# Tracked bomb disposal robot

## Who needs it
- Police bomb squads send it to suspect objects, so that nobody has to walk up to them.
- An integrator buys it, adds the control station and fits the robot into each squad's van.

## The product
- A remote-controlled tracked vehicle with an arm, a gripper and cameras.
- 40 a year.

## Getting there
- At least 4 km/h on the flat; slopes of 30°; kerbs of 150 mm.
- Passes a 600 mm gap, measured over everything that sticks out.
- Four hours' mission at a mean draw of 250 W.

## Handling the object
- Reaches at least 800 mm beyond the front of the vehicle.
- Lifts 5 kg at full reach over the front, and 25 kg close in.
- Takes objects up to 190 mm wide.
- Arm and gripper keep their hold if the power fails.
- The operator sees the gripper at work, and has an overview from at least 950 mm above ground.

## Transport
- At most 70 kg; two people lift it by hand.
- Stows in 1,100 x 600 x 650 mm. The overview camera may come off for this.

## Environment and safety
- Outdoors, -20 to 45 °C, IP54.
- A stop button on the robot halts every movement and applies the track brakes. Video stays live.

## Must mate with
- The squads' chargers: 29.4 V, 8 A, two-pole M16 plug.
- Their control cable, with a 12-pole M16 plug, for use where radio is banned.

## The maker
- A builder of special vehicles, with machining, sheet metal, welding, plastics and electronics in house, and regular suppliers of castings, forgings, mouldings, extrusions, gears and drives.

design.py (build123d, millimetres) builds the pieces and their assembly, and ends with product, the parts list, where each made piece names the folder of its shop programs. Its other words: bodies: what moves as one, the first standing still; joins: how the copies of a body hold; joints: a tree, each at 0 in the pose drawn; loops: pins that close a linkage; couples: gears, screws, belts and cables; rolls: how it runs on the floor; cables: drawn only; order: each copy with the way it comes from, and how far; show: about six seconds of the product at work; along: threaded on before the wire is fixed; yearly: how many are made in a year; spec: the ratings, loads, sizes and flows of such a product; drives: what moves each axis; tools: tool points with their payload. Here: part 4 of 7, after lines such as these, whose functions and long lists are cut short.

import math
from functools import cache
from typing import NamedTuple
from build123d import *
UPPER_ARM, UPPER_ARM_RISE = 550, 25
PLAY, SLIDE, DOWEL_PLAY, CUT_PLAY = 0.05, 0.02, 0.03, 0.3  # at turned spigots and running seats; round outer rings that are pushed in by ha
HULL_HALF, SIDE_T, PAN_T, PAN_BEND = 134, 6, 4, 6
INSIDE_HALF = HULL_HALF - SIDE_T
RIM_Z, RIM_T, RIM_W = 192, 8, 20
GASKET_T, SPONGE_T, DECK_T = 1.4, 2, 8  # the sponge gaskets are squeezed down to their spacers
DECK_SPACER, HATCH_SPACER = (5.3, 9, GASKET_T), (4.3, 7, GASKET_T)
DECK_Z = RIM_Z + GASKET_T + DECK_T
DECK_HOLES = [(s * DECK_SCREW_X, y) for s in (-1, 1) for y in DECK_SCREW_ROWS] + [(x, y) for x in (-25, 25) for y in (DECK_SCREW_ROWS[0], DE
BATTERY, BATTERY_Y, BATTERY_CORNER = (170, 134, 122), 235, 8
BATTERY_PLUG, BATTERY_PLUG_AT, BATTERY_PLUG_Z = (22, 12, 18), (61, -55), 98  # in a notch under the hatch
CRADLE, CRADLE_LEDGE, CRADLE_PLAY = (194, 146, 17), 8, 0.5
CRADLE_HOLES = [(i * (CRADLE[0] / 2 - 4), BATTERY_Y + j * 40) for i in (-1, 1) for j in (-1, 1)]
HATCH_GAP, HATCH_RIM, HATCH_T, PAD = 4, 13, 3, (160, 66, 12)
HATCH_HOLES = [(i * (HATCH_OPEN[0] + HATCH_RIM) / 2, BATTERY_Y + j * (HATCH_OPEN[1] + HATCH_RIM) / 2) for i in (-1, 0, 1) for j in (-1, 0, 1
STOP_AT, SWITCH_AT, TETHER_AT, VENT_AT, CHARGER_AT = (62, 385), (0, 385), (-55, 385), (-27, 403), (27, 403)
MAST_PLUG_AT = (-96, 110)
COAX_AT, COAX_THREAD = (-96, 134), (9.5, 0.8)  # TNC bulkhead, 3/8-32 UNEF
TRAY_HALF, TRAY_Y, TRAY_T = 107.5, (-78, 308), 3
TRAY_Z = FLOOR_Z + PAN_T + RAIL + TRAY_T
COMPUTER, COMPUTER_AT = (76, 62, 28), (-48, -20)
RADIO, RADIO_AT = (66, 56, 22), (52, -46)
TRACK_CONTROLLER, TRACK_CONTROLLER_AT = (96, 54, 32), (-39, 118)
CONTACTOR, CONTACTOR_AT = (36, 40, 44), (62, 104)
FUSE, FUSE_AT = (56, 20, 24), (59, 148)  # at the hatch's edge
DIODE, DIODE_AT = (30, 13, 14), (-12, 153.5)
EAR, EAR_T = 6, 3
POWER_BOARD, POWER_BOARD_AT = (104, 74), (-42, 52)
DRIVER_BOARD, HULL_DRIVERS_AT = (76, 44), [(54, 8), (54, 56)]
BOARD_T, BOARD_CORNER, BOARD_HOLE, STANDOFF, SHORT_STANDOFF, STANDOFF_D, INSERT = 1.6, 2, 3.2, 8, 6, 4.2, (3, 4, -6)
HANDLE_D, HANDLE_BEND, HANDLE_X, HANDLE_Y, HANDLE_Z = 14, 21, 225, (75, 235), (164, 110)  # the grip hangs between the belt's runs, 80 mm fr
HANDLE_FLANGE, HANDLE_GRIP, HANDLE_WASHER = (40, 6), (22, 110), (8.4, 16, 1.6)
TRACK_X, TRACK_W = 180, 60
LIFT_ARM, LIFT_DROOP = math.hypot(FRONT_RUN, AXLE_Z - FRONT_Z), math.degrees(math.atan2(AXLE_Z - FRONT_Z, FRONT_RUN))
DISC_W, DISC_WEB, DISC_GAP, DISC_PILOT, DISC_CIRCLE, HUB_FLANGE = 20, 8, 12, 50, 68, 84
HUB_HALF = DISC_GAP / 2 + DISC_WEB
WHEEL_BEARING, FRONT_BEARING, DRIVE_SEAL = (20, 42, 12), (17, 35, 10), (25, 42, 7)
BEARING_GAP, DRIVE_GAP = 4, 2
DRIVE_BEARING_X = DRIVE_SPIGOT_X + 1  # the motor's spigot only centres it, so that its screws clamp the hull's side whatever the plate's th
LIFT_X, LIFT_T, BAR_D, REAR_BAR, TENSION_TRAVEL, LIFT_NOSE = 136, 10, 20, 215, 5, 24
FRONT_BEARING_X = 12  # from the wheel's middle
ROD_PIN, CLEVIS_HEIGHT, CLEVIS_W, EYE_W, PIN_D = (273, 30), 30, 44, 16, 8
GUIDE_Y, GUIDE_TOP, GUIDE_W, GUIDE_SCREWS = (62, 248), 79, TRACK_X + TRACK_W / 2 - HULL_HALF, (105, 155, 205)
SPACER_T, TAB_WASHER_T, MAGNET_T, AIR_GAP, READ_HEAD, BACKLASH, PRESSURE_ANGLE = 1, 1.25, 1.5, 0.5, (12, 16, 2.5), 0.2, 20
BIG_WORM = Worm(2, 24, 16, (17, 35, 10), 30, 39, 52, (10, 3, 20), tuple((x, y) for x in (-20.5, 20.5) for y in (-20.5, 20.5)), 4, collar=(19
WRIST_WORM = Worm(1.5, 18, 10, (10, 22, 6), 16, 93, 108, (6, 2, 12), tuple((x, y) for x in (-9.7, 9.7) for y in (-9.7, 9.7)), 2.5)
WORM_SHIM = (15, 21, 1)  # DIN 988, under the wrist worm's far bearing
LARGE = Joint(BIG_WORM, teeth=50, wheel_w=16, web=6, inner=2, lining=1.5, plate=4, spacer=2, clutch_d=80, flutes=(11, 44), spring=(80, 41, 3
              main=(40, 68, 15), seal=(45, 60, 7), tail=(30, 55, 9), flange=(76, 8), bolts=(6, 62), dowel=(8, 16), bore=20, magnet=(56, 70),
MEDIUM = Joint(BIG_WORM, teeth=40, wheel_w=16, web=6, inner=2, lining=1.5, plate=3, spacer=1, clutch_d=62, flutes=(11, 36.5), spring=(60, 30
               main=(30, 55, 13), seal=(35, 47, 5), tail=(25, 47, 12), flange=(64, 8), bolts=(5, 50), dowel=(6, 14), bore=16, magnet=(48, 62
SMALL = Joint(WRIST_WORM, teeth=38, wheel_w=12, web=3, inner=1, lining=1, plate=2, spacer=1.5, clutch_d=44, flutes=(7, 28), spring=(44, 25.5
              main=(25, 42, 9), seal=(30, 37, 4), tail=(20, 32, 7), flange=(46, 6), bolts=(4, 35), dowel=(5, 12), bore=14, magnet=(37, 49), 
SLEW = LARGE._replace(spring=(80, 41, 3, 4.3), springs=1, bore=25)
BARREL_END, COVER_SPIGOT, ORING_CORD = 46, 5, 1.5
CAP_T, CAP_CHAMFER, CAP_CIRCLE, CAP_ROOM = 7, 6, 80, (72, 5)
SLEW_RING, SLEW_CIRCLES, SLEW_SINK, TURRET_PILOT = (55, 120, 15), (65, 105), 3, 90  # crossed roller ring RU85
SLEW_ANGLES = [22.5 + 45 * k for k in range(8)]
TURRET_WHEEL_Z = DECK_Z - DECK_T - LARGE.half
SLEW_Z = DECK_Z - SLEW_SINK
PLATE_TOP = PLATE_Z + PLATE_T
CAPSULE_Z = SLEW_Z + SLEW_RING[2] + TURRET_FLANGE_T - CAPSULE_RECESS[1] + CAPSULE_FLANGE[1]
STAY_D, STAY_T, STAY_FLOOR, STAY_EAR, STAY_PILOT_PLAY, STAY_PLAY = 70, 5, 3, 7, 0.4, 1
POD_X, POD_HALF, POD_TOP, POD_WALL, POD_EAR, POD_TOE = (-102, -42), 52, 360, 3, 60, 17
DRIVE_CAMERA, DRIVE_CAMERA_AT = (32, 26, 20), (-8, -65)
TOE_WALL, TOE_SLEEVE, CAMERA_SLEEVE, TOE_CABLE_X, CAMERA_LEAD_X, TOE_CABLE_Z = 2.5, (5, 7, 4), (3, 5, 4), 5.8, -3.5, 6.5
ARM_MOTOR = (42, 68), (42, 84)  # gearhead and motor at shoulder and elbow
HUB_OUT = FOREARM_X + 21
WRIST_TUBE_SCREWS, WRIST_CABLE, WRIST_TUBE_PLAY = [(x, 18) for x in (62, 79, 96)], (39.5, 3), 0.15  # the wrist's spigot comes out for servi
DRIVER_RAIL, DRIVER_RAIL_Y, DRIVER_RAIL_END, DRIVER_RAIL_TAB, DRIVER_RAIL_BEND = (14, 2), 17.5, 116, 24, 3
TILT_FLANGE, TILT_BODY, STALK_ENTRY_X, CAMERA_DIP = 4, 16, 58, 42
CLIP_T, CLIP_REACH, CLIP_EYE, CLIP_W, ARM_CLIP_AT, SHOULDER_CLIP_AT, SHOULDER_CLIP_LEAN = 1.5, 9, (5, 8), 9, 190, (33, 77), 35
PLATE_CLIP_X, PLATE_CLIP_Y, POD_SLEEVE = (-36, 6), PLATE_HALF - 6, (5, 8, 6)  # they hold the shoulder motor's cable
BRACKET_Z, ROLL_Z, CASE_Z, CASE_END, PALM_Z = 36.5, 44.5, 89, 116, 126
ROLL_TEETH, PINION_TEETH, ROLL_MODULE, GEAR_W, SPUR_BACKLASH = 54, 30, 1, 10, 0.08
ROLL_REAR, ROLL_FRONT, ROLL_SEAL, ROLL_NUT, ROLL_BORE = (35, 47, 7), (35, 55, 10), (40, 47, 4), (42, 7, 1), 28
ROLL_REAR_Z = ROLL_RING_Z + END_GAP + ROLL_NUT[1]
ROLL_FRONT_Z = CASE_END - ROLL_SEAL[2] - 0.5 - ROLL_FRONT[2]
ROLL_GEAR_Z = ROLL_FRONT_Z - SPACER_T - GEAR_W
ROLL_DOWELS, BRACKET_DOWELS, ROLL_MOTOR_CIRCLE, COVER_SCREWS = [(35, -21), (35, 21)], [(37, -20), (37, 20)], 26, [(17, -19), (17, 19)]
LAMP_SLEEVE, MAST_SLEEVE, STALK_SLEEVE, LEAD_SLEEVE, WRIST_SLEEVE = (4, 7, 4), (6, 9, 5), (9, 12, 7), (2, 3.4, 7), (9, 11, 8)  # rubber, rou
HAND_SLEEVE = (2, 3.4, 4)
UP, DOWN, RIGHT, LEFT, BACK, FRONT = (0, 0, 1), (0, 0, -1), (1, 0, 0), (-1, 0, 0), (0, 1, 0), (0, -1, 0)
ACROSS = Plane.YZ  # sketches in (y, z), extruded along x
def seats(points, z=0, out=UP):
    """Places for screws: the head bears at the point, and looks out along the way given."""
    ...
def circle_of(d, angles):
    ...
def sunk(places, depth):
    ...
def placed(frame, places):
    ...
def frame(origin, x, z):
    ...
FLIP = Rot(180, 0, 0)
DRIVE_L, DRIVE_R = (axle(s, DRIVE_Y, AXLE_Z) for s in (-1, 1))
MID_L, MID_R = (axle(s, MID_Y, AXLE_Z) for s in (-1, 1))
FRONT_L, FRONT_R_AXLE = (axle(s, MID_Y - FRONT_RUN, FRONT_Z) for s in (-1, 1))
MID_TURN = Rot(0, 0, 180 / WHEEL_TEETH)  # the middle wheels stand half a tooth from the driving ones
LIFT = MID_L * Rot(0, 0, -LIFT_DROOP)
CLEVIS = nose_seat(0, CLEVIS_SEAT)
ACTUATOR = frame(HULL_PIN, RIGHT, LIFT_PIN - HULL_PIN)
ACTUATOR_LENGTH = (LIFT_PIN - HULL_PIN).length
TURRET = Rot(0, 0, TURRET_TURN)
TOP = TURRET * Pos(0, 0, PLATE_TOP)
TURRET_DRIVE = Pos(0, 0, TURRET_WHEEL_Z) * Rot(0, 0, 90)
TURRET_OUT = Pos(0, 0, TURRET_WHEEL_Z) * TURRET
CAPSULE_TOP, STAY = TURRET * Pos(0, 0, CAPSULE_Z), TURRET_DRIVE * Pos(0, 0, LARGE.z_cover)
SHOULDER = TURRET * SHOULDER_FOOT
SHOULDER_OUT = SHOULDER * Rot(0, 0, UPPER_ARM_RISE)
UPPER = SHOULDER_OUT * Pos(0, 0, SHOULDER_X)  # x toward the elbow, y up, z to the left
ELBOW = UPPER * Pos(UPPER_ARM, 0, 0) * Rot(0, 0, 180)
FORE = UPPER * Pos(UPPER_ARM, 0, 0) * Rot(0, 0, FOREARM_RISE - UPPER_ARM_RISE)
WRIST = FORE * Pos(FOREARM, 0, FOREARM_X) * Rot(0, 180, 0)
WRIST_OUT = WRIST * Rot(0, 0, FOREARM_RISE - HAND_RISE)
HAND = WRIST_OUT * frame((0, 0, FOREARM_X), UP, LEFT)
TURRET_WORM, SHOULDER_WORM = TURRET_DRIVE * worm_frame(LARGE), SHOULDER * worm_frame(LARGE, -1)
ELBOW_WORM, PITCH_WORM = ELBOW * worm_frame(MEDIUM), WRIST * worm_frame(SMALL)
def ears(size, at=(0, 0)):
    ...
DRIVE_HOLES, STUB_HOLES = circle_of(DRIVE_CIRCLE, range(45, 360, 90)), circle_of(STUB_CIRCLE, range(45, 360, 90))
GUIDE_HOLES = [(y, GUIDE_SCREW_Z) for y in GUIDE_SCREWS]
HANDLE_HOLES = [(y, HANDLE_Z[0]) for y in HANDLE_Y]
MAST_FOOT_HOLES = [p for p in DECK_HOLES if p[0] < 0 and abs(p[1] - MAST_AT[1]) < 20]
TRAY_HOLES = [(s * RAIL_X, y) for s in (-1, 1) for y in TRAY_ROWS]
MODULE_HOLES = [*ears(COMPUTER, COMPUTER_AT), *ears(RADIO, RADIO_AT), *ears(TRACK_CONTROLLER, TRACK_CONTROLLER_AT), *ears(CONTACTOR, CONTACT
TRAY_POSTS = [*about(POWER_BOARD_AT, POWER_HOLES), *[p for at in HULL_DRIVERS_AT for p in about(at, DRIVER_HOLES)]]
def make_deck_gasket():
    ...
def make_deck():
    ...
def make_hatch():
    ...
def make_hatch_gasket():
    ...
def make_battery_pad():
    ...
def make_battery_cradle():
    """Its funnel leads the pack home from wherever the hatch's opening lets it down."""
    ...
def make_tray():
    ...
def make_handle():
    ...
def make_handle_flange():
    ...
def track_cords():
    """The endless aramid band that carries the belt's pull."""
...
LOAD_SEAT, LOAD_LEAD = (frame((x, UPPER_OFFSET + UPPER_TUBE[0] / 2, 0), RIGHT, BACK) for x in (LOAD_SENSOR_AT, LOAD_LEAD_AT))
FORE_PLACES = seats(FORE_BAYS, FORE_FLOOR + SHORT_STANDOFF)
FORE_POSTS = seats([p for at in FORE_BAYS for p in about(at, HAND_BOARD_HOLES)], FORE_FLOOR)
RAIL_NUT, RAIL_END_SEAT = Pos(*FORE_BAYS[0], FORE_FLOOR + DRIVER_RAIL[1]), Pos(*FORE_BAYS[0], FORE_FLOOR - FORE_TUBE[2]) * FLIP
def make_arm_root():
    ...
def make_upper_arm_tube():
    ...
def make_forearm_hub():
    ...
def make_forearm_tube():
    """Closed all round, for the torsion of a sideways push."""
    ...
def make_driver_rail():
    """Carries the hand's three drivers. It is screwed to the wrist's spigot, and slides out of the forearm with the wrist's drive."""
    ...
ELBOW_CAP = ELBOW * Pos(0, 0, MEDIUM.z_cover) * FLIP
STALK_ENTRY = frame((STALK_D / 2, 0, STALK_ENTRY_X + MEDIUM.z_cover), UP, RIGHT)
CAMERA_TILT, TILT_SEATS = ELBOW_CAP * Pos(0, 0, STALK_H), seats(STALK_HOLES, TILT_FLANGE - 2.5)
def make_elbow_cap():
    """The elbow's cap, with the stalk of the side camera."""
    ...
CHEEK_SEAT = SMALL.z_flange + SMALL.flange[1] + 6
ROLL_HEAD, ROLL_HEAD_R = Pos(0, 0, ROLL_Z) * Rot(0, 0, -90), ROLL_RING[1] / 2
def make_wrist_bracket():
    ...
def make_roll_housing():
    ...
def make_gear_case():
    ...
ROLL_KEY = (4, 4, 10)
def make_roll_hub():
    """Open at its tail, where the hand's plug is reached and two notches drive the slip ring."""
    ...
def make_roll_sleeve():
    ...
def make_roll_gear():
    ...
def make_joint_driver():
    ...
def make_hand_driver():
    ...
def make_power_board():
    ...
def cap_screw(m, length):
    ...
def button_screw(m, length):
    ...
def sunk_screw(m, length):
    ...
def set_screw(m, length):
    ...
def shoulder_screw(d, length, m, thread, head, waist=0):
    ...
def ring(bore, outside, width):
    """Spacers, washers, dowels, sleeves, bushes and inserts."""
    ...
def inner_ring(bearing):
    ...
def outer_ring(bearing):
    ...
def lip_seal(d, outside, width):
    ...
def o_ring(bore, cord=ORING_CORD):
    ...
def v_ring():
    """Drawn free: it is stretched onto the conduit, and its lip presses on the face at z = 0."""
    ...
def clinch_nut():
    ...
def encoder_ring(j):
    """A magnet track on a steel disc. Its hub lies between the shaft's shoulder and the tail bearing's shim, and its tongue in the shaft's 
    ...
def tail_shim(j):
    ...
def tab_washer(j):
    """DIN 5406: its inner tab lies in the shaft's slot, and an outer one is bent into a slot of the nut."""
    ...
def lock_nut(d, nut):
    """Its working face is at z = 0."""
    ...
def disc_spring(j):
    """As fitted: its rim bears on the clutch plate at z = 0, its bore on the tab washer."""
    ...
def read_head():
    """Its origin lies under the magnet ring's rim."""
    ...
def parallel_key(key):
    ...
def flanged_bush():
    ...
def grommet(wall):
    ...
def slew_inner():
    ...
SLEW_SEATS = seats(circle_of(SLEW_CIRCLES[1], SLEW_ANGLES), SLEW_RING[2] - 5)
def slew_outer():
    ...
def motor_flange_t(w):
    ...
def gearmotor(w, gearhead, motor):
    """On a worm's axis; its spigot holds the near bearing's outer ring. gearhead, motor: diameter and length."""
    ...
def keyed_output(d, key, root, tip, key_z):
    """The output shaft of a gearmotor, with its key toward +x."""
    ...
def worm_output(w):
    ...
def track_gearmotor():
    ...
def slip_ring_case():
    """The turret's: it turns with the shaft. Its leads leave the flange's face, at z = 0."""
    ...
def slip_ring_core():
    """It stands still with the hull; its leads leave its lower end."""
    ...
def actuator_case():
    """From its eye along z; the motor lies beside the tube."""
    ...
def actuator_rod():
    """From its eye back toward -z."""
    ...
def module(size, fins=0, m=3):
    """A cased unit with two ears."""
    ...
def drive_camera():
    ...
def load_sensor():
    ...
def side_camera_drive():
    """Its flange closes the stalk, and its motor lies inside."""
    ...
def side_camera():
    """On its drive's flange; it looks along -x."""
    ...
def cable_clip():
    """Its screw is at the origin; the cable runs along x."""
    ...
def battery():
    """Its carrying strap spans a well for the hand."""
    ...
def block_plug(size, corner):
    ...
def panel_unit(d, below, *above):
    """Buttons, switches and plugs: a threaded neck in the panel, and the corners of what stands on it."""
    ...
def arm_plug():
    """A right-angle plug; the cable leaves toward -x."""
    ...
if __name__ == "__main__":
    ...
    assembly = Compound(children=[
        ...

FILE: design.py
        DRIVE_L * Pos(WHEEL_BEARING[0] / 2 - 3.5, 0, TRACK_X) * parallel_key(WHEEL_KEY),  # Wheel key-1
        DRIVE_L * track_gearmotor(),  # Track gearmotor-1
        DRIVE_L * keyed_output(12, 4, INSIDE_HALF - 9.8, INSIDE_HALF + 22, (INSIDE_HALF + 2, INSIDE_HALF + 17.9)),  # Track gearmotor shaft-1
        *[p * cap_screw(5, 20) for p in placed(DRIVE_L, seats(DRIVE_HOLES, HULL_HALF + 6))],  # Drive screw
        Pos(-HULL_HALF, sum(GUIDE_Y), 0) * Rot(0, 0, 180) * ACROSS.location * make_track_guide(),  # Track guide-1
        *[p * ring(*GUIDE_WASHER) for p in seats([(-HULL_HALF - GUIDE_GRIP, *p) for p in GUIDE_HOLES], out=LEFT)],  # Guide washer
        *[p * cap_screw(6, 20) for p in sunk(seats([(-HULL_HALF - GUIDE_GRIP, *p) for p in GUIDE_HOLES], out=LEFT), -GUIDE_WASHER[2])],  # Guide screw
        Location() * make_handle(),  # Handle-2
        *[p * make_handle_flange() for p in seats([(HULL_HALF, *p) for p in HANDLE_HOLES], out=RIGHT)],  # Handle flange
        frame((HANDLE_X, (sum(HANDLE_Y) - HANDLE_GRIP[1]) / 2, HANDLE_Z[1]), RIGHT, BACK) * ring(HANDLE_D + PLAY, *HANDLE_GRIP),  # Handle grip-2
        *[p * ring(*HANDLE_WASHER) for p in seats([(INSIDE_HALF, *p) for p in HANDLE_HOLES], out=LEFT)],  # Handle washer
        *[p * cap_screw(8, 25) for p in sunk(seats([(INSIDE_HALF, *p) for p in HANDLE_HOLES], out=LEFT), -HANDLE_WASHER[2])],  # Handle screw
        MID_R * make_stub_axle(),  # Stub axle-2
        *[p * cap_screw(5, 14) for p in placed(MID_R, seats(STUB_HOLES, INSIDE_HALF - 8, DOWN))],  # Stub screw
        DRIVE_R * make_drive_housing(),  # Drive housing-2
        DRIVE_R * Pos(0, 0, DRIVE_BEARING_X) * inner_ring(WHEEL_BEARING),  # Wheel bearing inner-3
        DRIVE_R * Pos(0, 0, DRIVE_BEARING_X) * outer_ring(WHEEL_BEARING),  # Wheel bearing outer-3
        DRIVE_R * Pos(0, 0, DRIVE_BEARING_X + WHEEL_BEARING[2]) * ring(WHEEL_BEARING[0] + 0.1, 26, DRIVE_GAP),  # Drive spacer-2
        DRIVE_R * Pos(0, 0, DRIVE_BEARING_X + WHEEL_BEARING[2] + DRIVE_GAP) * inner_ring(WHEEL_BEARING),  # Wheel bearing inner-4
        DRIVE_R * Pos(0, 0, DRIVE_BEARING_X + WHEEL_BEARING[2] + DRIVE_GAP) * outer_ring(WHEEL_BEARING),  # Wheel bearing outer-4
        DRIVE_R * make_drive_shaft(),  # Drive shaft-2
        DRIVE_R * Pos(0, 0, TRACK_X - HUB_HALF - 8) * ring(WHEEL_BEARING[0], DRIVE_SEAL[0], 8),  # Seal sleeve-2
        DRIVE_R * Pos(0, 0, TRACK_X - HUB_HALF - 8) * lip_seal(*DRIVE_SEAL),  # Drive seal-2
        DRIVE_R * Pos(WHEEL_BEARING[0] / 2 - 3.5, 0, TRACK_X) * parallel_key(WHEEL_KEY),  # Wheel key-2
        DRIVE_R * track_gearmotor(),  # Track gearmotor-2
        DRIVE_R * keyed_output(12, 4, INSIDE_HALF - 9.8, INSIDE_HALF + 22, (INSIDE_HALF + 2, INSIDE_HALF + 17.9)),  # Track gearmotor shaft-2
        *[p * cap_screw(5, 20) for p in placed(DRIVE_R, seats(DRIVE_HOLES, HULL_HALF + 6))],  # Drive screw
        Pos(HULL_HALF, 0, 0) * ACROSS.location * make_track_guide(),  # Track guide-2
        *[p * ring(*GUIDE_WASHER) for p in seats([(HULL_HALF + GUIDE_GRIP, *p) for p in GUIDE_HOLES], out=RIGHT)],  # Guide washer
        *[p * cap_screw(6, 20) for p in sunk(seats([(HULL_HALF + GUIDE_GRIP, *p) for p in GUIDE_HOLES], out=RIGHT), -GUIDE_WASHER[2])],  # Guide screw
        LIFT * Pos(0, 0, LIFT_MID) * make_lift_arm(),  # Lift arm-1
        LIFT * Pos(0, 0, LIFT_X) * flanged_bush(),  # Lift bush-1
        LIFT * make_rod_bracket(),  # Rod bracket-1
        LIFT * Pos(REAR_BAR, 0, 0) * make_crossbar(),  # Crossbar-1
        LIFT * Pos(LIFT_ARM, 0, 0) * make_front_axle(),  # Front axle-1
        LIFT * frame((BRACKET_NOSE, 0, 0), UP, RIGHT) * set_screw(6, 8),  # Bracket set screw-1
        LIFT * FLIP * Pos(0, 0, LIFT_MID) * make_lift_arm(),  # Lift arm-2
        LIFT * FLIP * Pos(0, 0, LIFT_X) * flanged_bush(),  # Lift bush-2
        LIFT * Pos(REAR_BAR, 0, LIFT_X + LIFT_T) * button_screw(8, 25),  # Crossbar screw-1
        LIFT * FLIP * Pos(REAR_BAR, 0, LIFT_X + LIFT_T) * button_screw(8, 25),  # Crossbar screw-2
        *[p * cap_screw(5, 30) for p in placed(LIFT, seats([(LIFT_ARM + LIFT_NOSE, 0, s * LIFT_MID) for s in (-1, 1)], out=RIGHT))],  # Tension screw
        ACTUATOR * actuator_case(),  # Lift actuator-1
        ACTUATOR * Pos(0, 0, ACTUATOR_LENGTH) * actuator_rod(),  # Lift actuator rod-1
        CLEVIS * frame((CLEVIS_W / 2, 0, CLEVIS_HEIGHT), UP, RIGHT) * shoulder_screw(PIN_D, (CLEVIS_W + EYE_W) / 2 + 0.2, 6, 11, (13, 5.5)),  # Actuator pin-1
        LIFT * Pos(*ROD_PIN, -CLEVIS_W / 2) * FLIP * shoulder_screw(PIN_D, (CLEVIS_W + EYE_W) / 2 + 0.2, 6, 11, (13, 5.5)),  # Actuator pin-2
        DRIVE_L * Pos(0, 0, TRACK_X) * make_drive_hub(),  # Drive hub-1
        DRIVE_L * Pos(0, 0, TRACK_X) * Pos(0, 0, DISC_GAP / 2) * make_wheel_disc(),  # Wheel disc-1
        *[p * cap_screw(5, 16) for p in placed(DRIVE_L * Pos(0, 0, TRACK_X), DISC_SEATS)],  # Disc screw
        DRIVE_L * Pos(0, 0, TRACK_X) * FLIP * Pos(0, 0, DISC_GAP / 2) * make_wheel_disc(),  # Wheel disc-2
        *[p * cap_screw(5, 16) for p in placed(DRIVE_L * Pos(0, 0, TRACK_X) * FLIP, DISC_SEATS)],  # Disc screw
        DRIVE_L * Pos(0, 0, TRACK_X + HUB_HALF) * make_axle_cap(),  # Axle cap-1
        DRIVE_L * Pos(0, 0, TRACK_X + HUB_HALF + 7) * button_screw(8, 20),  # Axle screw-1
        MID_L * MID_TURN * Pos(0, 0, TRACK_X) * make_idler_hub(),  # Idler hub-1
        MID_L * MID_TURN * Pos(0, 0, TRACK_X) * Pos(0, 0, BEARING_GAP / 2) * inner_ring(WHEEL_BEARING),  # Wheel bearing inner-5
        MID_L * MID_TURN * Pos(0, 0, TRACK_X) * Pos(0, 0, BEARING_GAP / 2) * outer_ring(WHEEL_BEARING),  # Wheel bearing outer-5
        MID_L * MID_TURN * Pos(0, 0, TRACK_X) * Pos(0, 0, -BEARING_GAP / 2) * ring(WHEEL_BEARING[0] + 0.1, 26, BEARING_GAP),  # Bearing spacer-1
        MID_L * MID_TURN * Pos(0, 0, TRACK_X) * FLIP * Pos(0, 0, BEARING_GAP / 2) * inner_ring(WHEEL_BEARING),  # Wheel bearing inner-6
        MID_L * MID_TURN * Pos(0, 0, TRACK_X) * FLIP * Pos(0, 0, BEARING_GAP / 2) * outer_ring(WHEEL_BEARING),  # Wheel bearing outer-6
        MID_L * MID_TURN * Pos(0, 0, TRACK_X) * Pos(0, 0, DISC_GAP / 2) * make_wheel_disc(),  # Wheel disc-3
        *[p * cap_screw(5, 16) for p in placed(MID_L * MID_TURN * Pos(0, 0, TRACK_X), DISC_SEATS)],  # Disc screw
        MID_L * MID_TURN * Pos(0, 0, TRACK_X) * FLIP * Pos(0, 0, DISC_GAP / 2) * make_wheel_disc(),  # Wheel disc-4
        *[p * cap_screw(5, 16) for p in placed(MID_L * MID_TURN * Pos(0, 0, TRACK_X) * FLIP, DISC_SEATS)],  # Disc screw
        MID_L * Pos(0, 0, TRACK_X + HUB_HALF) * make_axle_cap(),  # Axle cap-2
        MID_L * Pos(0, 0, TRACK_X + HUB_HALF + 7) * button_screw(8, 20),  # Axle screw-2
        FRONT_L * Pos(0, 0, LIFT_X + LIFT_T) * make_axle_spacer(),  # Axle spacer-1
        FRONT_L * Pos(0, 0, TRACK_X) * make_front_wheel(),  # Front wheel-1
        FRONT_L * Pos(0, 0, TRACK_X + FRONT_BEARING_X) * inner_ring(FRONT_BEARING),  # Front bearing inner-1
        FRONT_L * Pos(0, 0, TRACK_X + FRONT_BEARING_X) * outer_ring(FRONT_BEARING),  # Front bearing outer-1
        FRONT_L * Pos(0, 0, TRACK_X - FRONT_BEARING_X) * ring(FRONT_BEARING[0] + 0.1, 22, 2 * FRONT_BEARING_X),  # Front spacer-1
        FRONT_L * Pos(0, 0, TRACK_X - FRONT_BEARING_X - FRONT_BEARING[2]) * inner_ring(FRONT_BEARING),  # Front bearing inner-2
        FRONT_L * Pos(0, 0, TRACK_X - FRONT_BEARING_X - FRONT_BEARING[2]) * outer_ring(FRONT_BEARING),  # Front bearing outer-2
        FRONT_L * Pos(0, 0, FRONT_END) * ring(6.6, 22, 2),  # Front washer-1
        FRONT_L * Pos(0, 0, FRONT_END + 2) * button_screw(6, 16),  # Front wheel screw-1
        Pos(-TRACK_X, 0, 0) * ACROSS.location * track_cords(),  # Track cords-1
        Pos(-TRACK_X, 0, 0) * ACROSS.location * make_track(),  # Track-1
        DRIVE_R * Pos(0, 0, TRACK_X) * make_drive_hub(),  # Drive hub-2
        DRIVE_R * Pos(0, 0, TRACK_X) * Pos(0, 0, DISC_GAP / 2) * make_wheel_disc(),  # Wheel disc-5
        *[p * cap_screw(5, 16) for p in placed(DRIVE_R * Pos(0, 0, TRACK_X), DISC_SEATS)],  # Disc screw
        DRIVE_R * Pos(0, 0, TRACK_X) * FLIP * Pos(0, 0, DISC_GAP / 2) * make_wheel_disc(),  # Wheel disc-6
        *[p * cap_screw(5, 16) for p in placed(DRIVE_R * Pos(0, 0, TRACK_X) * FLIP, DISC_SEATS)],  # Disc screw
        DRIVE_R * Pos(0, 0, TRACK_X + HUB_HALF) * make_axle_cap(),  # Axle cap-3
        DRIVE_R * Pos(0, 0, TRACK_X + HUB_HALF + 7) * button_screw(8, 20),  # Axle screw-3
        MID_R * MID_TURN * Pos(0, 0, TRACK_X) * make_idler_hub(),  # Idler hub-2
        MID_R * MID_TURN * Pos(0, 0, TRACK_X) * Pos(0, 0, BEARING_GAP / 2) * inner_ring(WHEEL_BEARING),  # Wheel bearing inner-7
        MID_R * MID_TURN * Pos(0, 0, TRACK_X) * Pos(0, 0, BEARING_GAP / 2) * outer_ring(WHEEL_BEARING),  # Wheel bearing outer-7
        MID_R * MID_TURN * Pos(0, 0, TRACK_X) * Pos(0, 0, -BEARING_GAP / 2) * ring(WHEEL_BEARING[0] + 0.1, 26, BEARING_GAP),  # Bearing spacer-2
        MID_R * MID_TURN * Pos(0, 0, TRACK_X) * FLIP * Pos(0, 0, BEARING_GAP / 2) * inner_ring(WHEEL_BEARING),  # Wheel bearing inner-8
        MID_R * MID_TURN * Pos(0, 0, TRACK_X) * FLIP * Pos(0, 0, BEARING_GAP / 2) * outer_ring(WHEEL_BEARING),  # Wheel bearing outer-8
        MID_R * MID_TURN * Pos(0, 0, TRACK_X) * Pos(0, 0, DISC_GAP / 2) * make_wheel_disc(),  # Wheel disc-7
        *[p * cap_screw(5, 16) for p in placed(MID_R * MID_TURN * Pos(0, 0, TRACK_X), DISC_SEATS)],  # Disc screw
        MID_R * MID_TURN * Pos(0, 0, TRACK_X) * FLIP * Pos(0, 0, DISC_GAP / 2) * make_wheel_disc(),  # Wheel disc-8
        *[p * cap_screw(5, 16) for p in placed(MID_R * MID_TURN * Pos(0, 0, TRACK_X) * FLIP, DISC_SEATS)],  # Disc screw
        MID_R * Pos(0, 0, TRACK_X + HUB_HALF) * make_axle_cap(),  # Axle cap-4
        MID_R * Pos(0, 0, TRACK_X + HUB_HALF + 7) * button_screw(8, 20),  # Axle screw-4
        FRONT_R_AXLE * Pos(0, 0, LIFT_X + LIFT_T) * make_axle_spacer(),  # Axle spacer-2
        FRONT_R_AXLE * Pos(0, 0, TRACK_X) * make_front_wheel(),  # Front wheel-2
        FRONT_R_AXLE * Pos(0, 0, TRACK_X + FRONT_BEARING_X) * inner_ring(FRONT_BEARING),  # Front bearing inner-3
        FRONT_R_AXLE * Pos(0, 0, TRACK_X + FRONT_BEARING_X) * outer_ring(FRONT_BEARING),  # Front bearing outer-3
        FRONT_R_AXLE * Pos(0, 0, TRACK_X - FRONT_BEARING_X) * ring(FRONT_BEARING[0] + 0.1, 22, 2 * FRONT_BEARING_X),  # Front spacer-2
        FRONT_R_AXLE * Pos(0, 0, TRACK_X - FRONT_BEARING_X - FRONT_BEARING[2]) * inner_ring(FRONT_BEARING),  # Front bearing inner-4
        FRONT_R_AXLE * Pos(0, 0, TRACK_X - FRONT_BEARING_X - FRONT_BEARING[2]) * outer_ring(FRONT_BEARING),  # Front bearing outer-4
        FRONT_R_AXLE * Pos(0, 0, FRONT_END) * ring(6.6, 22, 2),  # Front washer-2
        FRONT_R_AXLE * Pos(0, 0, FRONT_END + 2) * button_screw(6, 16),  # Front wheel screw-2
        Pos(TRACK_X, 0, 0) * ACROSS.location * track_cords(),  # Track cords-2
        Pos(TRACK_X, 0, 0) * ACROSS.location * make_track(),  # Track-2
        Pos(0, 0, TRAY_Z) * make_tray(),  # Tray-1
        *[p * ring(3, STANDOFF_D, STANDOFF) for p in seats(TRAY_POSTS, TRAY_Z - TRAY_T)],  # Standoff
        Pos(*POWER_BOARD_AT, TRAY_Z - TRAY_T + STANDOFF) * make_power_board(),  # Power board-1
        *[p * make_joint_driver() for p in seats(HULL_DRIVERS_AT, TRAY_Z - TRAY_T + STANDOFF)],  # Joint driver
        *[p * cap_screw(3, 8) for p in sunk(seats(TRAY_POSTS, TRAY_Z - TRAY_T), -STANDOFF - BOARD_T)],  # Board screw
        Pos(*COMPUTER_AT, TRAY_Z) * module(COMPUTER, 7),  # Computer-1
        Pos(*RADIO_AT, TRAY_Z) * module(RADIO, 6),  # Radio-1
        Pos(*TRACK_CONTROLLER_AT, TRAY_Z) * module(TRACK_CONTROLLER, 6),  # Track controller-1
        Pos(*CONTACTOR_AT, TRAY_Z) * module(CONTACTOR),  # Contactor-1
        Pos(*FUSE_AT, TRAY_Z) * module(FUSE),  # Main fuse-1
        Pos(*DIODE_AT, TRAY_Z) * module(DIODE),  # Return diode-1
        *[p * cap_screw(3, 6) for p in seats(MODULE_HOLES, TRAY_Z + EAR_T)],  # Module screw
        Pos(0, 0, TRAY_Z) * make_battery_cradle(),  # Battery cradle-1
        *[p * cap_screw(3, 20) for p in seats(CRADLE_HOLES, TRAY_Z + CRADLE[2])],  # Cradle screw
        *[p * cap_screw(4, 12) for p in seats(TRAY_HOLES, TRAY_Z)],  # Tray screw
        Pos(0, 0, RIM_Z) * make_deck_gasket(),  # Deck gasket-1
        *[p * ring(*DECK_SPACER) for p in seats(DECK_HOLES, RIM_Z)],  # Deck spacer
        Pos(0, 0, DECK_Z - DECK_T) * make_deck(),  # Deck-1
        TURRET_DRIVE * make_turret_housing(),  # Turret housing-1
        TURRET * Pos(0, 0, SLEW_Z) * slew_inner(),  # Slew ring inner-1
        Pos(0, 0, SLEW_Z) * slew_outer(),  # Slew ring outer-1
        *[p * cap_screw(5, 25) for p in placed(Pos(0, 0, SLEW_Z), SLEW_SEATS)],  # Slew ring screw
        TURRET_WORM * Pos(0, 0, worm_ends(BIG_WORM)[0]) * inner_ring(BIG_WORM.bearing),  # Worm bearing inner-1
        TURRET_WORM * Pos(0, 0, worm_ends(BIG_WORM)[0]) * outer_ring(BIG_WORM.bearing),  # Worm bearing outer-1
        TURRET_OUT * make_turret_shaft(),  # Turret shaft-1
        CAPSULE_TOP * slip_ring_case(),  # Turret slip ring case-1
        TURRET_DRIVE * Pos(0, 0, CAPSULE_Z - TURRET_WHEEL_Z) * slip_ring_core(),  # Turret slip ring core-1
        *[p * cap_screw(3, 8) for p in placed(CAPSULE_TOP, seats(CAPSULE_HOLES))],  # Capsule screw
        TOP * make_turret_plate(),  # Turret plate-1
        *[p * sunk_screw(5, 20) for p in placed(TURRET, seats(circle_of(SLEW_CIRCLES[0], SLEW_ANGLES), PLATE_TOP))],  # Turret plate screw
        TURRET_OUT * Pos(0, 0, LARGE.z_plate) * ring(LARGE.main[0] + 0.1, 47, LARGE.spacer),  # Large spacer-1
        TURRET_OUT * Pos(0, 0, LARGE.z_plate - LARGE.plate) * make_large_clutch_plate(),  # Large clutch plate-1
        TURRET_DRIVE * Pos(0, 0, LARGE.z_lining) * make_large_lining(),  # Large lining-1
        TURRET_OUT * Pos(0, 0, LARGE.web / 2) * make_large_inner_plate(),  # Large inner plate-1
        TURRET_DRIVE * Rot(0, 0, 90) * worm_wheel(LARGE),  # Large wheel-1
        TURRET_OUT * Pos(0, 0, -LARGE.z_lining) * make_large_inner_plate(),  # Large inner plate-2
        TURRET_DRIVE * FLIP * Pos(0, 0, LARGE.z_lining) * make_large_lining(),  # Large lining-2
        TURRET_OUT * Pos(0, 0, -LARGE.z_plate) * make_large_clutch_plate(),  # Large clutch plate-2
        TURRET_OUT * Pos(0, 0, -LARGE.z_plate) * disc_spring(SLEW),  # Turret disc spring-1
        TURRET_OUT * Pos(0, 0, SLEW.z_nut) * tab_washer(LARGE),  # Large tab washer-1
        TURRET_OUT * Pos(0, 0, SLEW.z_nut) * lock_nut(LARGE.main[0], LARGE.nut),  # Large clutch nut-1
        TURRET_OUT * encoder_ring(LARGE),  # Large encoder ring-1
        TURRET_OUT * Pos(0, 0, LARGE.z_tail) * tail_shim(LARGE),  # Large shim-1
        TURRET_DRIVE * make_large_cover(),  # Large cover-1

        TURRET_DRIVE * Pos(0, 0, LARGE.z_tail - LARGE.tail[2]) * inner_ring(LARGE.tail),  # Large tail bearing inner-1
        TURRET_DRIVE * Pos(0, 0, LARGE.z_tail - LARGE.tail[2]) * outer_ring(LARGE.tail),  # Large tail bearing outer-1
        TURRET_DRIVE * Pos(LARGE.head_r + 3, 0, LARGE.z_floor - LEAD_SLEEVE[2]) * ring(*LEAD_SLEEVE),  # Lead sleeve-1
        TURRET_DRIVE * Pos(LARGE.head_r, 0, LARGE.z_floor) * read_head(),  # Read head-1
        *[p * cap_screw(2.5, 5) for p in placed(TURRET_DRIVE, seats(head_holes(LARGE.head_r), LARGE.z_floor + READ_HEAD[2]))],  # Read head screw
        TURRET_DRIVE * Pos(0, 0, COVER_SPIGOT - LARGE.half - 2.5) * o_ring(LARGE.groove_d),  # Large O-ring-1
        *[p * cap_screw(3, 10) for p in placed(TURRET_DRIVE, cover_seats(LARGE))],  # Cover screw
        STAY * make_slip_ring_stay(),  # Slip ring stay-1
        *[p * cap_screw(3, 10) for p in placed(STAY, seats(STAY_HOLES, -STAY_T, DOWN))],  # Stay screw
        TURRET_WORM * make_worm(),  # Worm-1
        TURRET_WORM * Pos(0, 0, BIG_WORM.near) * inner_ring(BIG_WORM.bearing),  # Worm bearing inner-2
        TURRET_WORM * Pos(0, 0, BIG_WORM.near) * outer_ring(BIG_WORM.bearing),  # Worm bearing outer-2
        TURRET_WORM * gearmotor(BIG_WORM, (42, 44), (40, 62)),  # Turret gearmotor-1
        TURRET_WORM * worm_output(BIG_WORM),  # Turret gearmotor shaft-1
        *[p * cap_screw(4, 14) for p in placed(TURRET_WORM, seats(BIG_WORM.screws, BIG_WORM.motor_face + motor_flange_t(BIG_WORM)))],  # Motor screw
        Pos(*STOP_AT, DECK_Z) * panel_unit(22, 42, (30, 0), (30, 12), (20, 14), (20, 20), (40, 22), (40, 30, 4)),  # Stop button-1
        Pos(*SWITCH_AT, DECK_Z) * panel_unit(22, 36, (29, 0), (29, 6, 1), (20, 6), (20, 14, 2)),  # Main switch-1
        *[p * ring(22, 29, 5) for p in seats([STOP_AT, SWITCH_AT], DECK_Z - DECK_T - 5)],  # Panel nut
        Pos(*TETHER_AT, DECK_Z) * panel_unit(16, 14, (22, 0), (22, 4), (19, 4), (19, 10), (22, 10), (22, 22, 1)),  # Tether socket-1
        Pos(*CHARGER_AT, DECK_Z) * panel_unit(16, 14, (22, 0), (22, 4), (19, 4), (19, 10), (22, 10), (22, 22, 1)),  # Charging socket-1
        Pos(*COAX_AT, DECK_Z) * panel_unit(COAX_THREAD[0], 20, (16, 0), (16, 3), (11, 3), (11, 8), (15, 8), (15, 22, 1), (9, 23), (6, 38)),  # Coax socket-1
        Pos(*COAX_AT, DECK_Z - DECK_T - 3) * ring(COAX_THREAD[0], 14, 3),  # Coax nut-1
        Pos(*MAST_PLUG_AT, DECK_Z) * panel_unit(16, 14, (22, 0), (22, 4), (19, 4), (19, 12), (21, 12), (21, 34, 1), (15, 36), (13, 54)),  # Mast plug-1
        Pos(*VENT_AT, DECK_Z) * panel_unit(12, 10, (17, 0), (17, 7, 1.5)),  # Vent-1
        *[p * button_screw(5, 16) for p in seats([p for p in DECK_HOLES if p not in MAST_FOOT_HOLES], DECK_Z)],  # Deck screw
        Pos(0, BATTERY_Y, TRAY_Z + CRADLE_LEDGE) * battery(),  # Battery-1
        Pos(0, BATTERY_Y, TRAY_Z + CRADLE_LEDGE) * Pos(*BATTERY_PLUG_AT, BATTERY_PLUG_Z) * block_plug(BATTERY_PLUG, 3),  # Battery plug-1
        Pos(0, 0, DECK_Z) * make_hatch_gasket(),  # Hatch gasket-1
        *[p * ring(*HATCH_SPACER) for p in seats(HATCH_HOLES, DECK_Z)],  # Hatch spacer
        Pos(0, 0, DECK_Z + GASKET_T) * make_hatch(),  # Hatch-1
        Pos(0, BATTERY_Y, DECK_Z + GASKET_T) * make_battery_pad(),  # Battery pad-1
        *[p * button_screw(4, 12) for p in seats(HATCH_HOLES, DECK_Z + GASKET_T + HATCH_T)],  # Hatch screw
        TOP * Pos(*DRIVE_CAMERA_AT) * drive_camera(),  # Drive camera-1
        *[p * cap_screw(4, 12) for p in placed(TOP, seats(ears(DRIVE_CAMERA, DRIVE_CAMERA_AT), EAR_T))],  # Turret screw
        TOP * make_pod_gasket(),  # Pod gasket-1
        TOP * make_pod(),  # Pod-1
        *[p * ring(*INSERT) for p in placed(TOP, POD_POSTS + POD_LID_SEATS)],  # Pod insert
        *[p * make_joint_driver() for p in placed(TOP, POD_PLACES)],  # Joint driver
        *[p * cap_screw(3, 8) for p in placed(TOP, sunk(POD_POSTS, -BOARD_T))],  # Board screw
        *[p * cap_screw(4, 16) for p in placed(TOP, seats(POD_HOLES, 6))],  # Pod screw
        TOP * POD_CONDUIT * v_ring(),  # Conduit seal-1
        TOP * POD_EXIT * Pos(0, 0, -POD_WALL) * ring(*POD_SLEEVE),  # Pod sleeve-1
        TOP * TOE_ENTRY * Pos(0, 0, -TOE_WALL) * ring(*TOE_SLEEVE),  # Toe sleeve-1
        TOP * CAMERA_ENTRY * Pos(0, 0, -TOE_WALL) * ring(*CAMERA_SLEEVE),  # Camera sleeve-1
        TOP * make_pod_lid(),  # Pod lid-1
        TOP * Pos(POD_MOUTH - SPONGE_T, 0, 0) * ACROSS.location * make_pod_lid_gasket(),  # Pod lid gasket-1
        *[p * button_screw(3, 10) for p in placed(TOP, sunk(POD_LID_SEATS, POD_X[0] - POD_MOUTH))],  # Pod lid screw
        SHOULDER * make_shoulder_housing(),  # Shoulder housing-1
        SHOULDER_WORM * Pos(0, 0, worm_ends(BIG_WORM)[0]) * inner_ring(BIG_WORM.bearing),  # Worm bearing inner-3
        SHOULDER_WORM * Pos(0, 0, worm_ends(BIG_WORM)[0]) * outer_ring(BIG_WORM.bearing),  # Worm bearing outer-3
        SHOULDER * Pos(0, 0, LARGE.z_main) * inner_ring(LARGE.main),  # Shoulder bearing inner-1
        SHOULDER * Pos(0, 0, LARGE.z_main) * outer_ring(LARGE.main),  # Shoulder bearing outer-1
        SHOULDER * Pos(0, 0, LARGE.z_face - LARGE.seal[2]) * lip_seal(*LARGE.seal),  # Shoulder seal-1
        SHOULDER_OUT * make_shoulder_shaft(),  # Shoulder shaft-1
        *[p * ring(0, *LARGE.dowel) for p in placed(SHOULDER_OUT, dowel_seats(LARGE))],  # Shoulder dowel
        SHOULDER_OUT * Pos(0, 0, LARGE.z_plate) * ring(LARGE.main[0] + 0.1, 47, LARGE.spacer),  # Large spacer-2
        SHOULDER_OUT * Pos(0, 0, LARGE.z_plate - LARGE.plate) * make_large_clutch_plate(),  # Large clutch plate-3
        SHOULDER * Pos(0, 0, LARGE.z_lining) * make_large_lining(),  # Large lining-3
        SHOULDER_OUT * Pos(0, 0, LARGE.web / 2) * make_large_inner_plate(),  # Large inner plate-3
        SHOULDER * Rot(0, 0, 90) * worm_wheel(LARGE),  # Large wheel-2
        SHOULDER_OUT * Pos(0, 0, -LARGE.z_lining) * make_large_inner_plate(),  # Large inner plate-4
        SHOULDER * FLIP * Pos(0, 0, LARGE.z_lining) * make_large_lining(),  # Large lining-4
        SHOULDER_OUT * Pos(0, 0, -LARGE.z_plate) * make_large_clutch_plate(),  # Large clutch plate-4
        *[SHOULDER_OUT * Pos(0, 0, -LARGE.z_plate - k * LARGE.spring[2]) * disc_spring(LARGE) for k in range(LARGE.springs)],  # Large disc spring
        SHOULDER_OUT * Pos(0, 0, LARGE.z_nut) * tab_washer(LARGE),  # Large tab washer-2
        SHOULDER_OUT * Pos(0, 0, LARGE.z_nut) * lock_nut(LARGE.main[0], LARGE.nut),  # Large clutch nut-2
        SHOULDER_OUT * encoder_ring(LARGE),  # Large encoder ring-2
        SHOULDER_OUT * Pos(0, 0, LARGE.z_tail) * tail_shim(LARGE),  # Large shim-2
        SHOULDER * make_large_cover(),  # Large cover-2
        SHOULDER * Pos(0, 0, LARGE.z_tail - LARGE.tail[2]) * inner_ring(LARGE.tail),  # Large tail bearing inner-2
        SHOULDER * Pos(0, 0, LARGE.z_tail - LARGE.tail[2]) * outer_ring(LARGE.tail),  # Large tail bearing outer-2
        SHOULDER * Pos(LARGE.head_r + 3, 0, LARGE.z_floor - LEAD_SLEEVE[2]) * ring(*LEAD_SLEEVE),  # Lead sleeve-2
        SHOULDER * Pos(LARGE.head_r, 0, LARGE.z_floor) * read_head(),  # Read head-2
        *[p * cap_screw(2.5, 5) for p in placed(SHOULDER, seats(head_holes(LARGE.head_r), LARGE.z_floor + READ_HEAD[2]))],  # Read head screw
        SHOULDER * Pos(0, 0, COVER_SPIGOT - LARGE.half - 2.5) * o_ring(LARGE.groove_d),  # Large O-ring-2
        *[p * cap_screw(3, 10) for p in placed(SHOULDER, cover_seats(LARGE))],  # Cover screw
        SHOULDER * Pos(0, 0, LARGE.z_cover) * FLIP * make_hub_cap(),  # Hub cap-1
        *[p * sunk_screw(3, 12) for p in placed(SHOULDER, cap_seats(LARGE.z_cover - CAP_T))],  # Cap screw
        UPPER * make_arm_root(),  # Arm root-1
        *[p * cap_screw(6, 20) for p in placed(UPPER, ROOT_SEATS)],  # Root screw
        *[p * cap_screw(6, 25) for p in placed(SHOULDER, FOOT_SEATS)],  # Shoulder foot screw
        SHOULDER_WORM * make_worm(),  # Worm-2
        SHOULDER_WORM * Pos(0, 0, BIG_WORM.near) * inner_ring(BIG_WORM.bearing),  # Worm bearing inner-4
        SHOULDER_WORM * Pos(0, 0, BIG_WORM.near) * outer_ring(BIG_WORM.bearing),  # Worm bearing outer-4
        SHOULDER_WORM * gearmotor(BIG_WORM, *ARM_MOTOR),  # Shoulder gearmotor-1
        SHOULDER_WORM * worm_output(BIG_WORM),  # Shoulder gearmotor shaft-1
        *[p * cap_screw(4, 14) for p in placed(SHOULDER_WORM, seats(BIG_WORM.screws, BIG_WORM.motor_face + motor_flange_t(BIG_WORM)))],  # Motor screw
        UPPER * make_upper_arm_tube(),  # Upper arm tube-1
        UPPER * ARM_PLUG_SEAT * arm_plug(),  # Arm plug-1
        UPPER * HARNESS_EXIT * grommet(3),  # Grommet-1
        UPPER * MOTOR_EXIT * grommet(3),  # Grommet-2
        UPPER * LOAD_SEAT * load_sensor(),  # Load sensor-1
        *[p * cable_clip() for p in (SHOULDER * SHOULDER_CLIP, UPPER * ARM_CLIP, *placed(TOP, PLATE_CLIPS))],  # Cable clip
        *[p * button_screw(4, 8) for p in sunk([SHOULDER * SHOULDER_CLIP, UPPER * ARM_CLIP, *placed(TOP, PLATE_CLIPS)], -CLIP_T)],  # Clip screw
        ELBOW * make_elbow_housing(),  # Elbow housing-1
        ELBOW_WORM * Pos(0, 0, worm_ends(BIG_WORM)[0]) * inner_ring(BIG_WORM.bearing),  # Worm bearing inner-5
        ELBOW_WORM * Pos(0, 0, worm_ends(BIG_WORM)[0]) * outer_ring(BIG_WORM.bearing),  # Worm bearing outer-5
        ELBOW * Pos(0, 0, MEDIUM.z_main) * inner_ring(MEDIUM.main),  # Elbow bearing inner-1
        ELBOW * Pos(0, 0, MEDIUM.z_main) * outer_ring(MEDIUM.main),  # Elbow bearing outer-1
        ELBOW * Pos(0, 0, MEDIUM.z_face - MEDIUM.seal[2]) * lip_seal(*MEDIUM.seal),  # Elbow seal-1
        FORE * make_elbow_shaft(),  # Elbow shaft-1
        *[p * ring(0, *MEDIUM.dowel) for p in placed(FORE, dowel_seats(MEDIUM))],  # Elbow dowel
        FORE * Pos(0, 0, MEDIUM.z_plate) * ring(MEDIUM.main[0] + 0.1, 37, MEDIUM.spacer),  # Elbow spacer-1
        FORE * Pos(0, 0, MEDIUM.z_plate - MEDIUM.plate) * make_elbow_clutch_plate(),  # Elbow clutch plate-1
        ELBOW * Pos(0, 0, MEDIUM.z_lining) * make_elbow_lining(),  # Elbow lining-1
        FORE * Pos(0, 0, MEDIUM.web / 2) * make_elbow_inner_plate(),  # Elbow inner plate-1
        ELBOW * Rot(0, 0, 90) * worm_wheel(MEDIUM),  # Elbow wheel-1
        FORE * Pos(0, 0, -MEDIUM.z_lining) * make_elbow_inner_plate(),  # Elbow inner plate-2
        ELBOW * FLIP * Pos(0, 0, MEDIUM.z_lining) * make_elbow_lining(),  # Elbow lining-2
        FORE * Pos(0, 0, -MEDIUM.z_plate) * make_elbow_clutch_plate(),  # Elbow clutch plate-2
        *[FORE * Pos(0, 0, -MEDIUM.z_plate - k * MEDIUM.spring[2]) * disc_spring(MEDIUM) for k in range(MEDIUM.springs)],  # Elbow disc spring
        FORE * Pos(0, 0, MEDIUM.z_nut) * tab_washer(MEDIUM),  # Elbow tab washer-1
        FORE * Pos(0, 0, MEDIUM.z_nut) * lock_nut(MEDIUM.main[0], MEDIUM.nut),  # Elbow clutch nut-1
        FORE * encoder_ring(MEDIUM),  # Elbow encoder ring-1
        FORE * Pos(0, 0, MEDIUM.z_tail) * tail_shim(MEDIUM),  # Elbow shim-1
        ELBOW * make_elbow_cover(),  # Elbow cover-1
        ELBOW * Pos(0, 0, MEDIUM.z_tail - MEDIUM.tail[2]) * inner_ring(MEDIUM.tail),  # Elbow tail bearing inner-1
        ELBOW * Pos(0, 0, MEDIUM.z_tail - MEDIUM.tail[2]) * outer_ring(MEDIUM.tail),  # Elbow tail bearing outer-1
        ELBOW * Pos(MEDIUM.head_r + 3, 0, MEDIUM.z_floor - LEAD_SLEEVE[2]) * ring(*LEAD_SLEEVE),  # Lead sleeve-3
        ELBOW * Pos(MEDIUM.head_r, 0, MEDIUM.z_floor) * read_head(),  # Read head-3
        *[p * cap_screw(2.5, 5) for p in placed(ELBOW, seats(head_holes(MEDIUM.head_r), MEDIUM.z_floor + READ_HEAD[2]))],  # Read head screw
        ELBOW * Pos(0, 0, COVER_SPIGOT - MEDIUM.half - 2.5) * o_ring(MEDIUM.groove_d),  # Elbow O-ring-1
        *[p * cap_screw(3, 10) for p in placed(ELBOW, cover_seats(MEDIUM))],  # Cover screw
        ELBOW_WORM * make_worm(),  # Worm-3
        ELBOW_WORM * Pos(0, 0, BIG_WORM.near) * inner_ring(BIG_WORM.bearing),  # Worm bearing inner-6
        ELBOW_WORM * Pos(0, 0, BIG_WORM.near) * outer_ring(BIG_WORM.bearing),  # Worm bearing outer-6
        ELBOW_WORM * gearmotor(BIG_WORM, *ARM_MOTOR),  # Elbow gearmotor-1
        ELBOW_WORM * worm_output(BIG_WORM),  # Elbow gearmotor shaft-1
        *[p * cap_screw(4, 14) for p in placed(ELBOW_WORM, seats(BIG_WORM.screws, BIG_WORM.motor_face + motor_flange_t(BIG_WORM)))],  # Motor screw
        ELBOW_CAP * make_elbow_cap(),  # Elbow cap-1
        ELBOW_CAP * STALK_ENTRY * FLIP * ring(*STALK_SLEEVE),  # Stalk sleeve-1
        *[p * sunk_screw(3, 12) for p in placed(ELBOW, cap_seats(MEDIUM.z_cover - CAP_T))],  # Cap screw
        CAMERA_TILT * side_camera_drive(),  # Side camera drive-1
        CAMERA_TILT * Pos(0, 0, TILT_FLANGE) * Rot(0, 0, UPPER_ARM_RISE + CAMERA_DIP) * side_camera(),  # Side camera-1
        *[p * cap_screw(2.5, 8) for p in placed(CAMERA_TILT, TILT_SEATS)],  # Side camera screw
        *[p * button_screw(5, 12) for p in placed(UPPER, UPPER_TUBE_SEATS)],  # Upper arm screw
        FORE * make_forearm_tube(),  # Forearm tube-1
        FORE * make_driver_rail(),  # Driver rail-1
        *[p * ring(3, STANDOFF_D, SHORT_STANDOFF) for p in placed(FORE, FORE_POSTS)],  # Short standoff
        FORE * RAIL_NUT * clinch_nut(),  # Clinch nut-1
        *[p * button_screw(3, 8) for p in placed(WRIST, sunk(RAIL_SEATS, -DRIVER_RAIL[1]))],  # Rail screw
        FORE * RAIL_END_SEAT * button_screw(3, 6),  # Rail end screw-1
        *[p * make_hand_driver() for p in placed(FORE, FORE_PLACES)],  # Hand driver
        *[p * cap_screw(3, 6) for p in placed(FORE, sunk(FORE_POSTS, -SHORT_STANDOFF - BOARD_T))],  # Hand driver screw
        FORE * make_forearm_hub(),  # Forearm hub-1
        WRIST * make_wrist_housing(),  # Wrist housing-1
        PITCH_WORM * Pos(0, 0, worm_ends(WRIST_WORM)[0] - WORM_SHIM[2]) * ring(*WORM_SHIM),  # Worm shim-1
        PITCH_WORM * Pos(0, 0, worm_ends(WRIST_WORM)[0]) * inner_ring(WRIST_WORM.bearing),  # Small worm bearing inner-1
        PITCH_WORM * Pos(0, 0, worm_ends(WRIST_WORM)[0]) * outer_ring(WRIST_WORM.bearing),  # Small worm bearing outer-1
        WRIST * Pos(0, 0, SMALL.z_main) * inner_ring(SMALL.main),  # Wrist bearing inner-1
        WRIST * Pos(0, 0, SMALL.z_main) * outer_ring(SMALL.main),  # Wrist bearing outer-1
        WRIST * Pos(0, 0, SMALL.z_face - SMALL.seal[2]) * lip_seal(*SMALL.seal),  # Wrist seal-1
        WRIST_OUT * make_wrist_shaft(),  # Wrist shaft-1
        *[p * ring(0, *SMALL.dowel) for p in placed(WRIST_OUT, dowel_seats(SMALL))],  # Wrist dowel
        WRIST_OUT * Pos(0, 0, SMALL.z_plate) * ring(SMALL.main[0] + 0.1, 30, SMALL.spacer),  # Wrist spacer-1
        WRIST_OUT * Pos(0, 0, SMALL.z_plate - SMALL.plate) * make_wrist_clutch_plate(),  # Wrist clutch plate-1
        WRIST * Pos(0, 0, SMALL.z_lining) * make_wrist_lining(),  # Wrist lining-1
        WRIST_OUT * Pos(0, 0, SMALL.web / 2) * make_wrist_inner_plate(),  # Wrist inner plate-1
        WRIST * Rot(0, 0, 90) * worm_wheel(SMALL),  # Wrist wheel-1
        WRIST_OUT * Pos(0, 0, -SMALL.z_lining) * make_wrist_inner_plate(),  # Wrist inner plate-2
        WRIST * FLIP * Pos(0, 0, SMALL.z_lining) * make_wrist_lining(),  # Wrist lining-2
        WRIST_OUT * Pos(0, 0, -SMALL.z_plate) * make_wrist_clutch_plate(),  # Wrist clutch plate-2
        WRIST_OUT * Pos(0, 0, -SMALL.z_plate) * disc_spring(SMALL),  # Wrist disc spring-1
        WRIST_OUT * Pos(0, 0, SMALL.z_nut) * tab_washer(SMALL),  # Wrist tab washer-1
        WRIST_OUT * Pos(0, 0, SMALL.z_nut) * lock_nut(SMALL.main[0], SMALL.nut),  # Wrist clutch nut-1
        WRIST_OUT * encoder_ring(SMALL),  # Wrist encoder ring-1
        WRIST_OUT * Pos(0, 0, SMALL.z_tail) * tail_shim(SMALL),  # Wrist shim-1
        WRIST * make_wrist_cover(),  # Wrist cover-1
        WRIST * Pos(0, 0, SMALL.z_tail - SMALL.tail[2]) * inner_ring(SMALL.tail),  # Wrist tail bearing inner-1
        WRIST * Pos(0, 0, SMALL.z_tail - SMALL.tail[2]) * outer_ring(SMALL.tail),  # Wrist tail bearing outer-1
        WRIST * Pos(*WRIST_CABLE, SMALL.z_cover) * ring(*WRIST_SLEEVE),  # Wrist sleeve-1
        WRIST * Pos(SMALL.head_r + 3, 0, SMALL.z_floor - HAND_SLEEVE[2]) * ring(*HAND_SLEEVE),  # Hand sleeve-2
        WRIST * Pos(SMALL.head_r, 0, SMALL.z_floor) * read_head(),  # Read head-4
        *[p * cap_screw(2.5, 5) for p in placed(WRIST, seats(head_holes(SMALL.head_r), SMALL.z_floor + READ_HEAD[2]))],  # Read head screw
        WRIST * Pos(0, 0, SMALL.z_cover) * FLIP * make_hub_cap(),  # Hub cap-2
        *[p * sunk_screw(3, 25) for p in placed(WRIST, cap_seats(SMALL.z_cover - CAP_T))],  # Wrist cap screw
        PITCH_WORM * make_wrist_worm(),  # Wrist worm-1
        PITCH_WORM * Pos(0, 0, WRIST_WORM.near) * inner_ring(WRIST_WORM.bearing),  # Small worm bearing inner-2
        PITCH_WORM * Pos(0, 0, WRIST_WORM.near) * outer_ring(WRIST_WORM.bearing),  # Small worm bearing outer-2
        PITCH_WORM * gearmotor(WRIST_WORM, (22, 28), (21.6, 68)),  # Wrist gearmotor-1
        PITCH_WORM * worm_output(WRIST_WORM),  # Wrist gearmotor shaft-1
        *[p * cap_screw(2.5, 8) for p in placed(PITCH_WORM, seats(WRIST_WORM.screws, WRIST_WORM.motor_face + motor_flange_t(WRIST_WORM)))],  # Wrist motor screw
        *[p * button_screw(4, 8) for p in placed(FORE, FORE_TUBE_SEATS)],  # Forearm screw
        *[p * button_screw(5, 10) for p in placed(FORE, WRIST_TUBE_SEATS)],  # Wrist spigot screw
        *[p * cap_screw(5, 16) for p in placed(FORE, seats(bolt_holes(MEDIUM), HUB_FLOOR))],  # Hub screw
        FORE * Pos(0, 0, HUB_OUT) * make_hub_cap(),  # Hub cap-3
        *[p * sunk_screw(3, 12) for p in placed(FORE, cap_seats(HUB_OUT + CAP_T, UP))],  # Cap screw
        HAND * make_wrist_bracket(),  # Wrist bracket-1
        *[p * cap_screw(4, 12) for p in placed(WRIST_OUT, seats(bolt_holes(SMALL), CHEEK_SEAT))],  # Cheek screw
        HAND * ROLL_HEAD * Pos(ROLL_HEAD_R, 0, 0) * read_head(),  # Read head-5
        *[p * cap_screw(2.5, 5) for p in placed(HAND * ROLL_HEAD, seats(head_holes(ROLL_HEAD_R), READ_HEAD[2]))],  # Read head screw
        HAND * make_gear_case(),  # Gear case-1
        HAND * Pos(0, 0, ROLL_FRONT_Z) * inner_ring(ROLL_FRONT),  # Roll front bearing inner-1
        HAND * Pos(0, 0, ROLL_FRONT_Z) * outer_ring(ROLL_FRONT),  # Roll front bearing outer-1
        HAND * Pos(0, 0, CASE_END - ROLL_SEAL[2]) * lip_seal(*ROLL_SEAL),  # Roll seal-1
        HAND * make_roll_hub(),  # Roll hub-1
        HAND * Pos(0, 0, ROLL_FRONT_Z - SPACER_T) * ring(ROLL_FRONT[0] + 0.1, 41, SPACER_T),  # Roll spacer-1
        HAND * Rot(0, 0, 90) * Pos(ROLL_FRONT[0] / 2 - 2.3, 0, ROLL_GEAR_Z + GEAR_W / 2) * parallel_key(ROLL_KEY),  # Roll key-1
        HAND * Rot(0, 0, 90) * Pos(0, 0, ROLL_GEAR_Z) * make_roll_gear(),  # Roll gear-1
        HAND * make_roll_sleeve(),  # Roll sleeve-1
        HAND * make_roll_housing(),  # Roll housing-1
        *[p * ring(0, 4, 12) for p in placed(HAND, seats(ROLL_DOWELS, CASE_Z - 6) + seats(BRACKET_DOWELS, ROLL_Z - 6))],  # Case dowel
        HAND * Pos(0, 0, ROLL_REAR_Z) * inner_ring(ROLL_REAR),  # Roll rear bearing inner-1
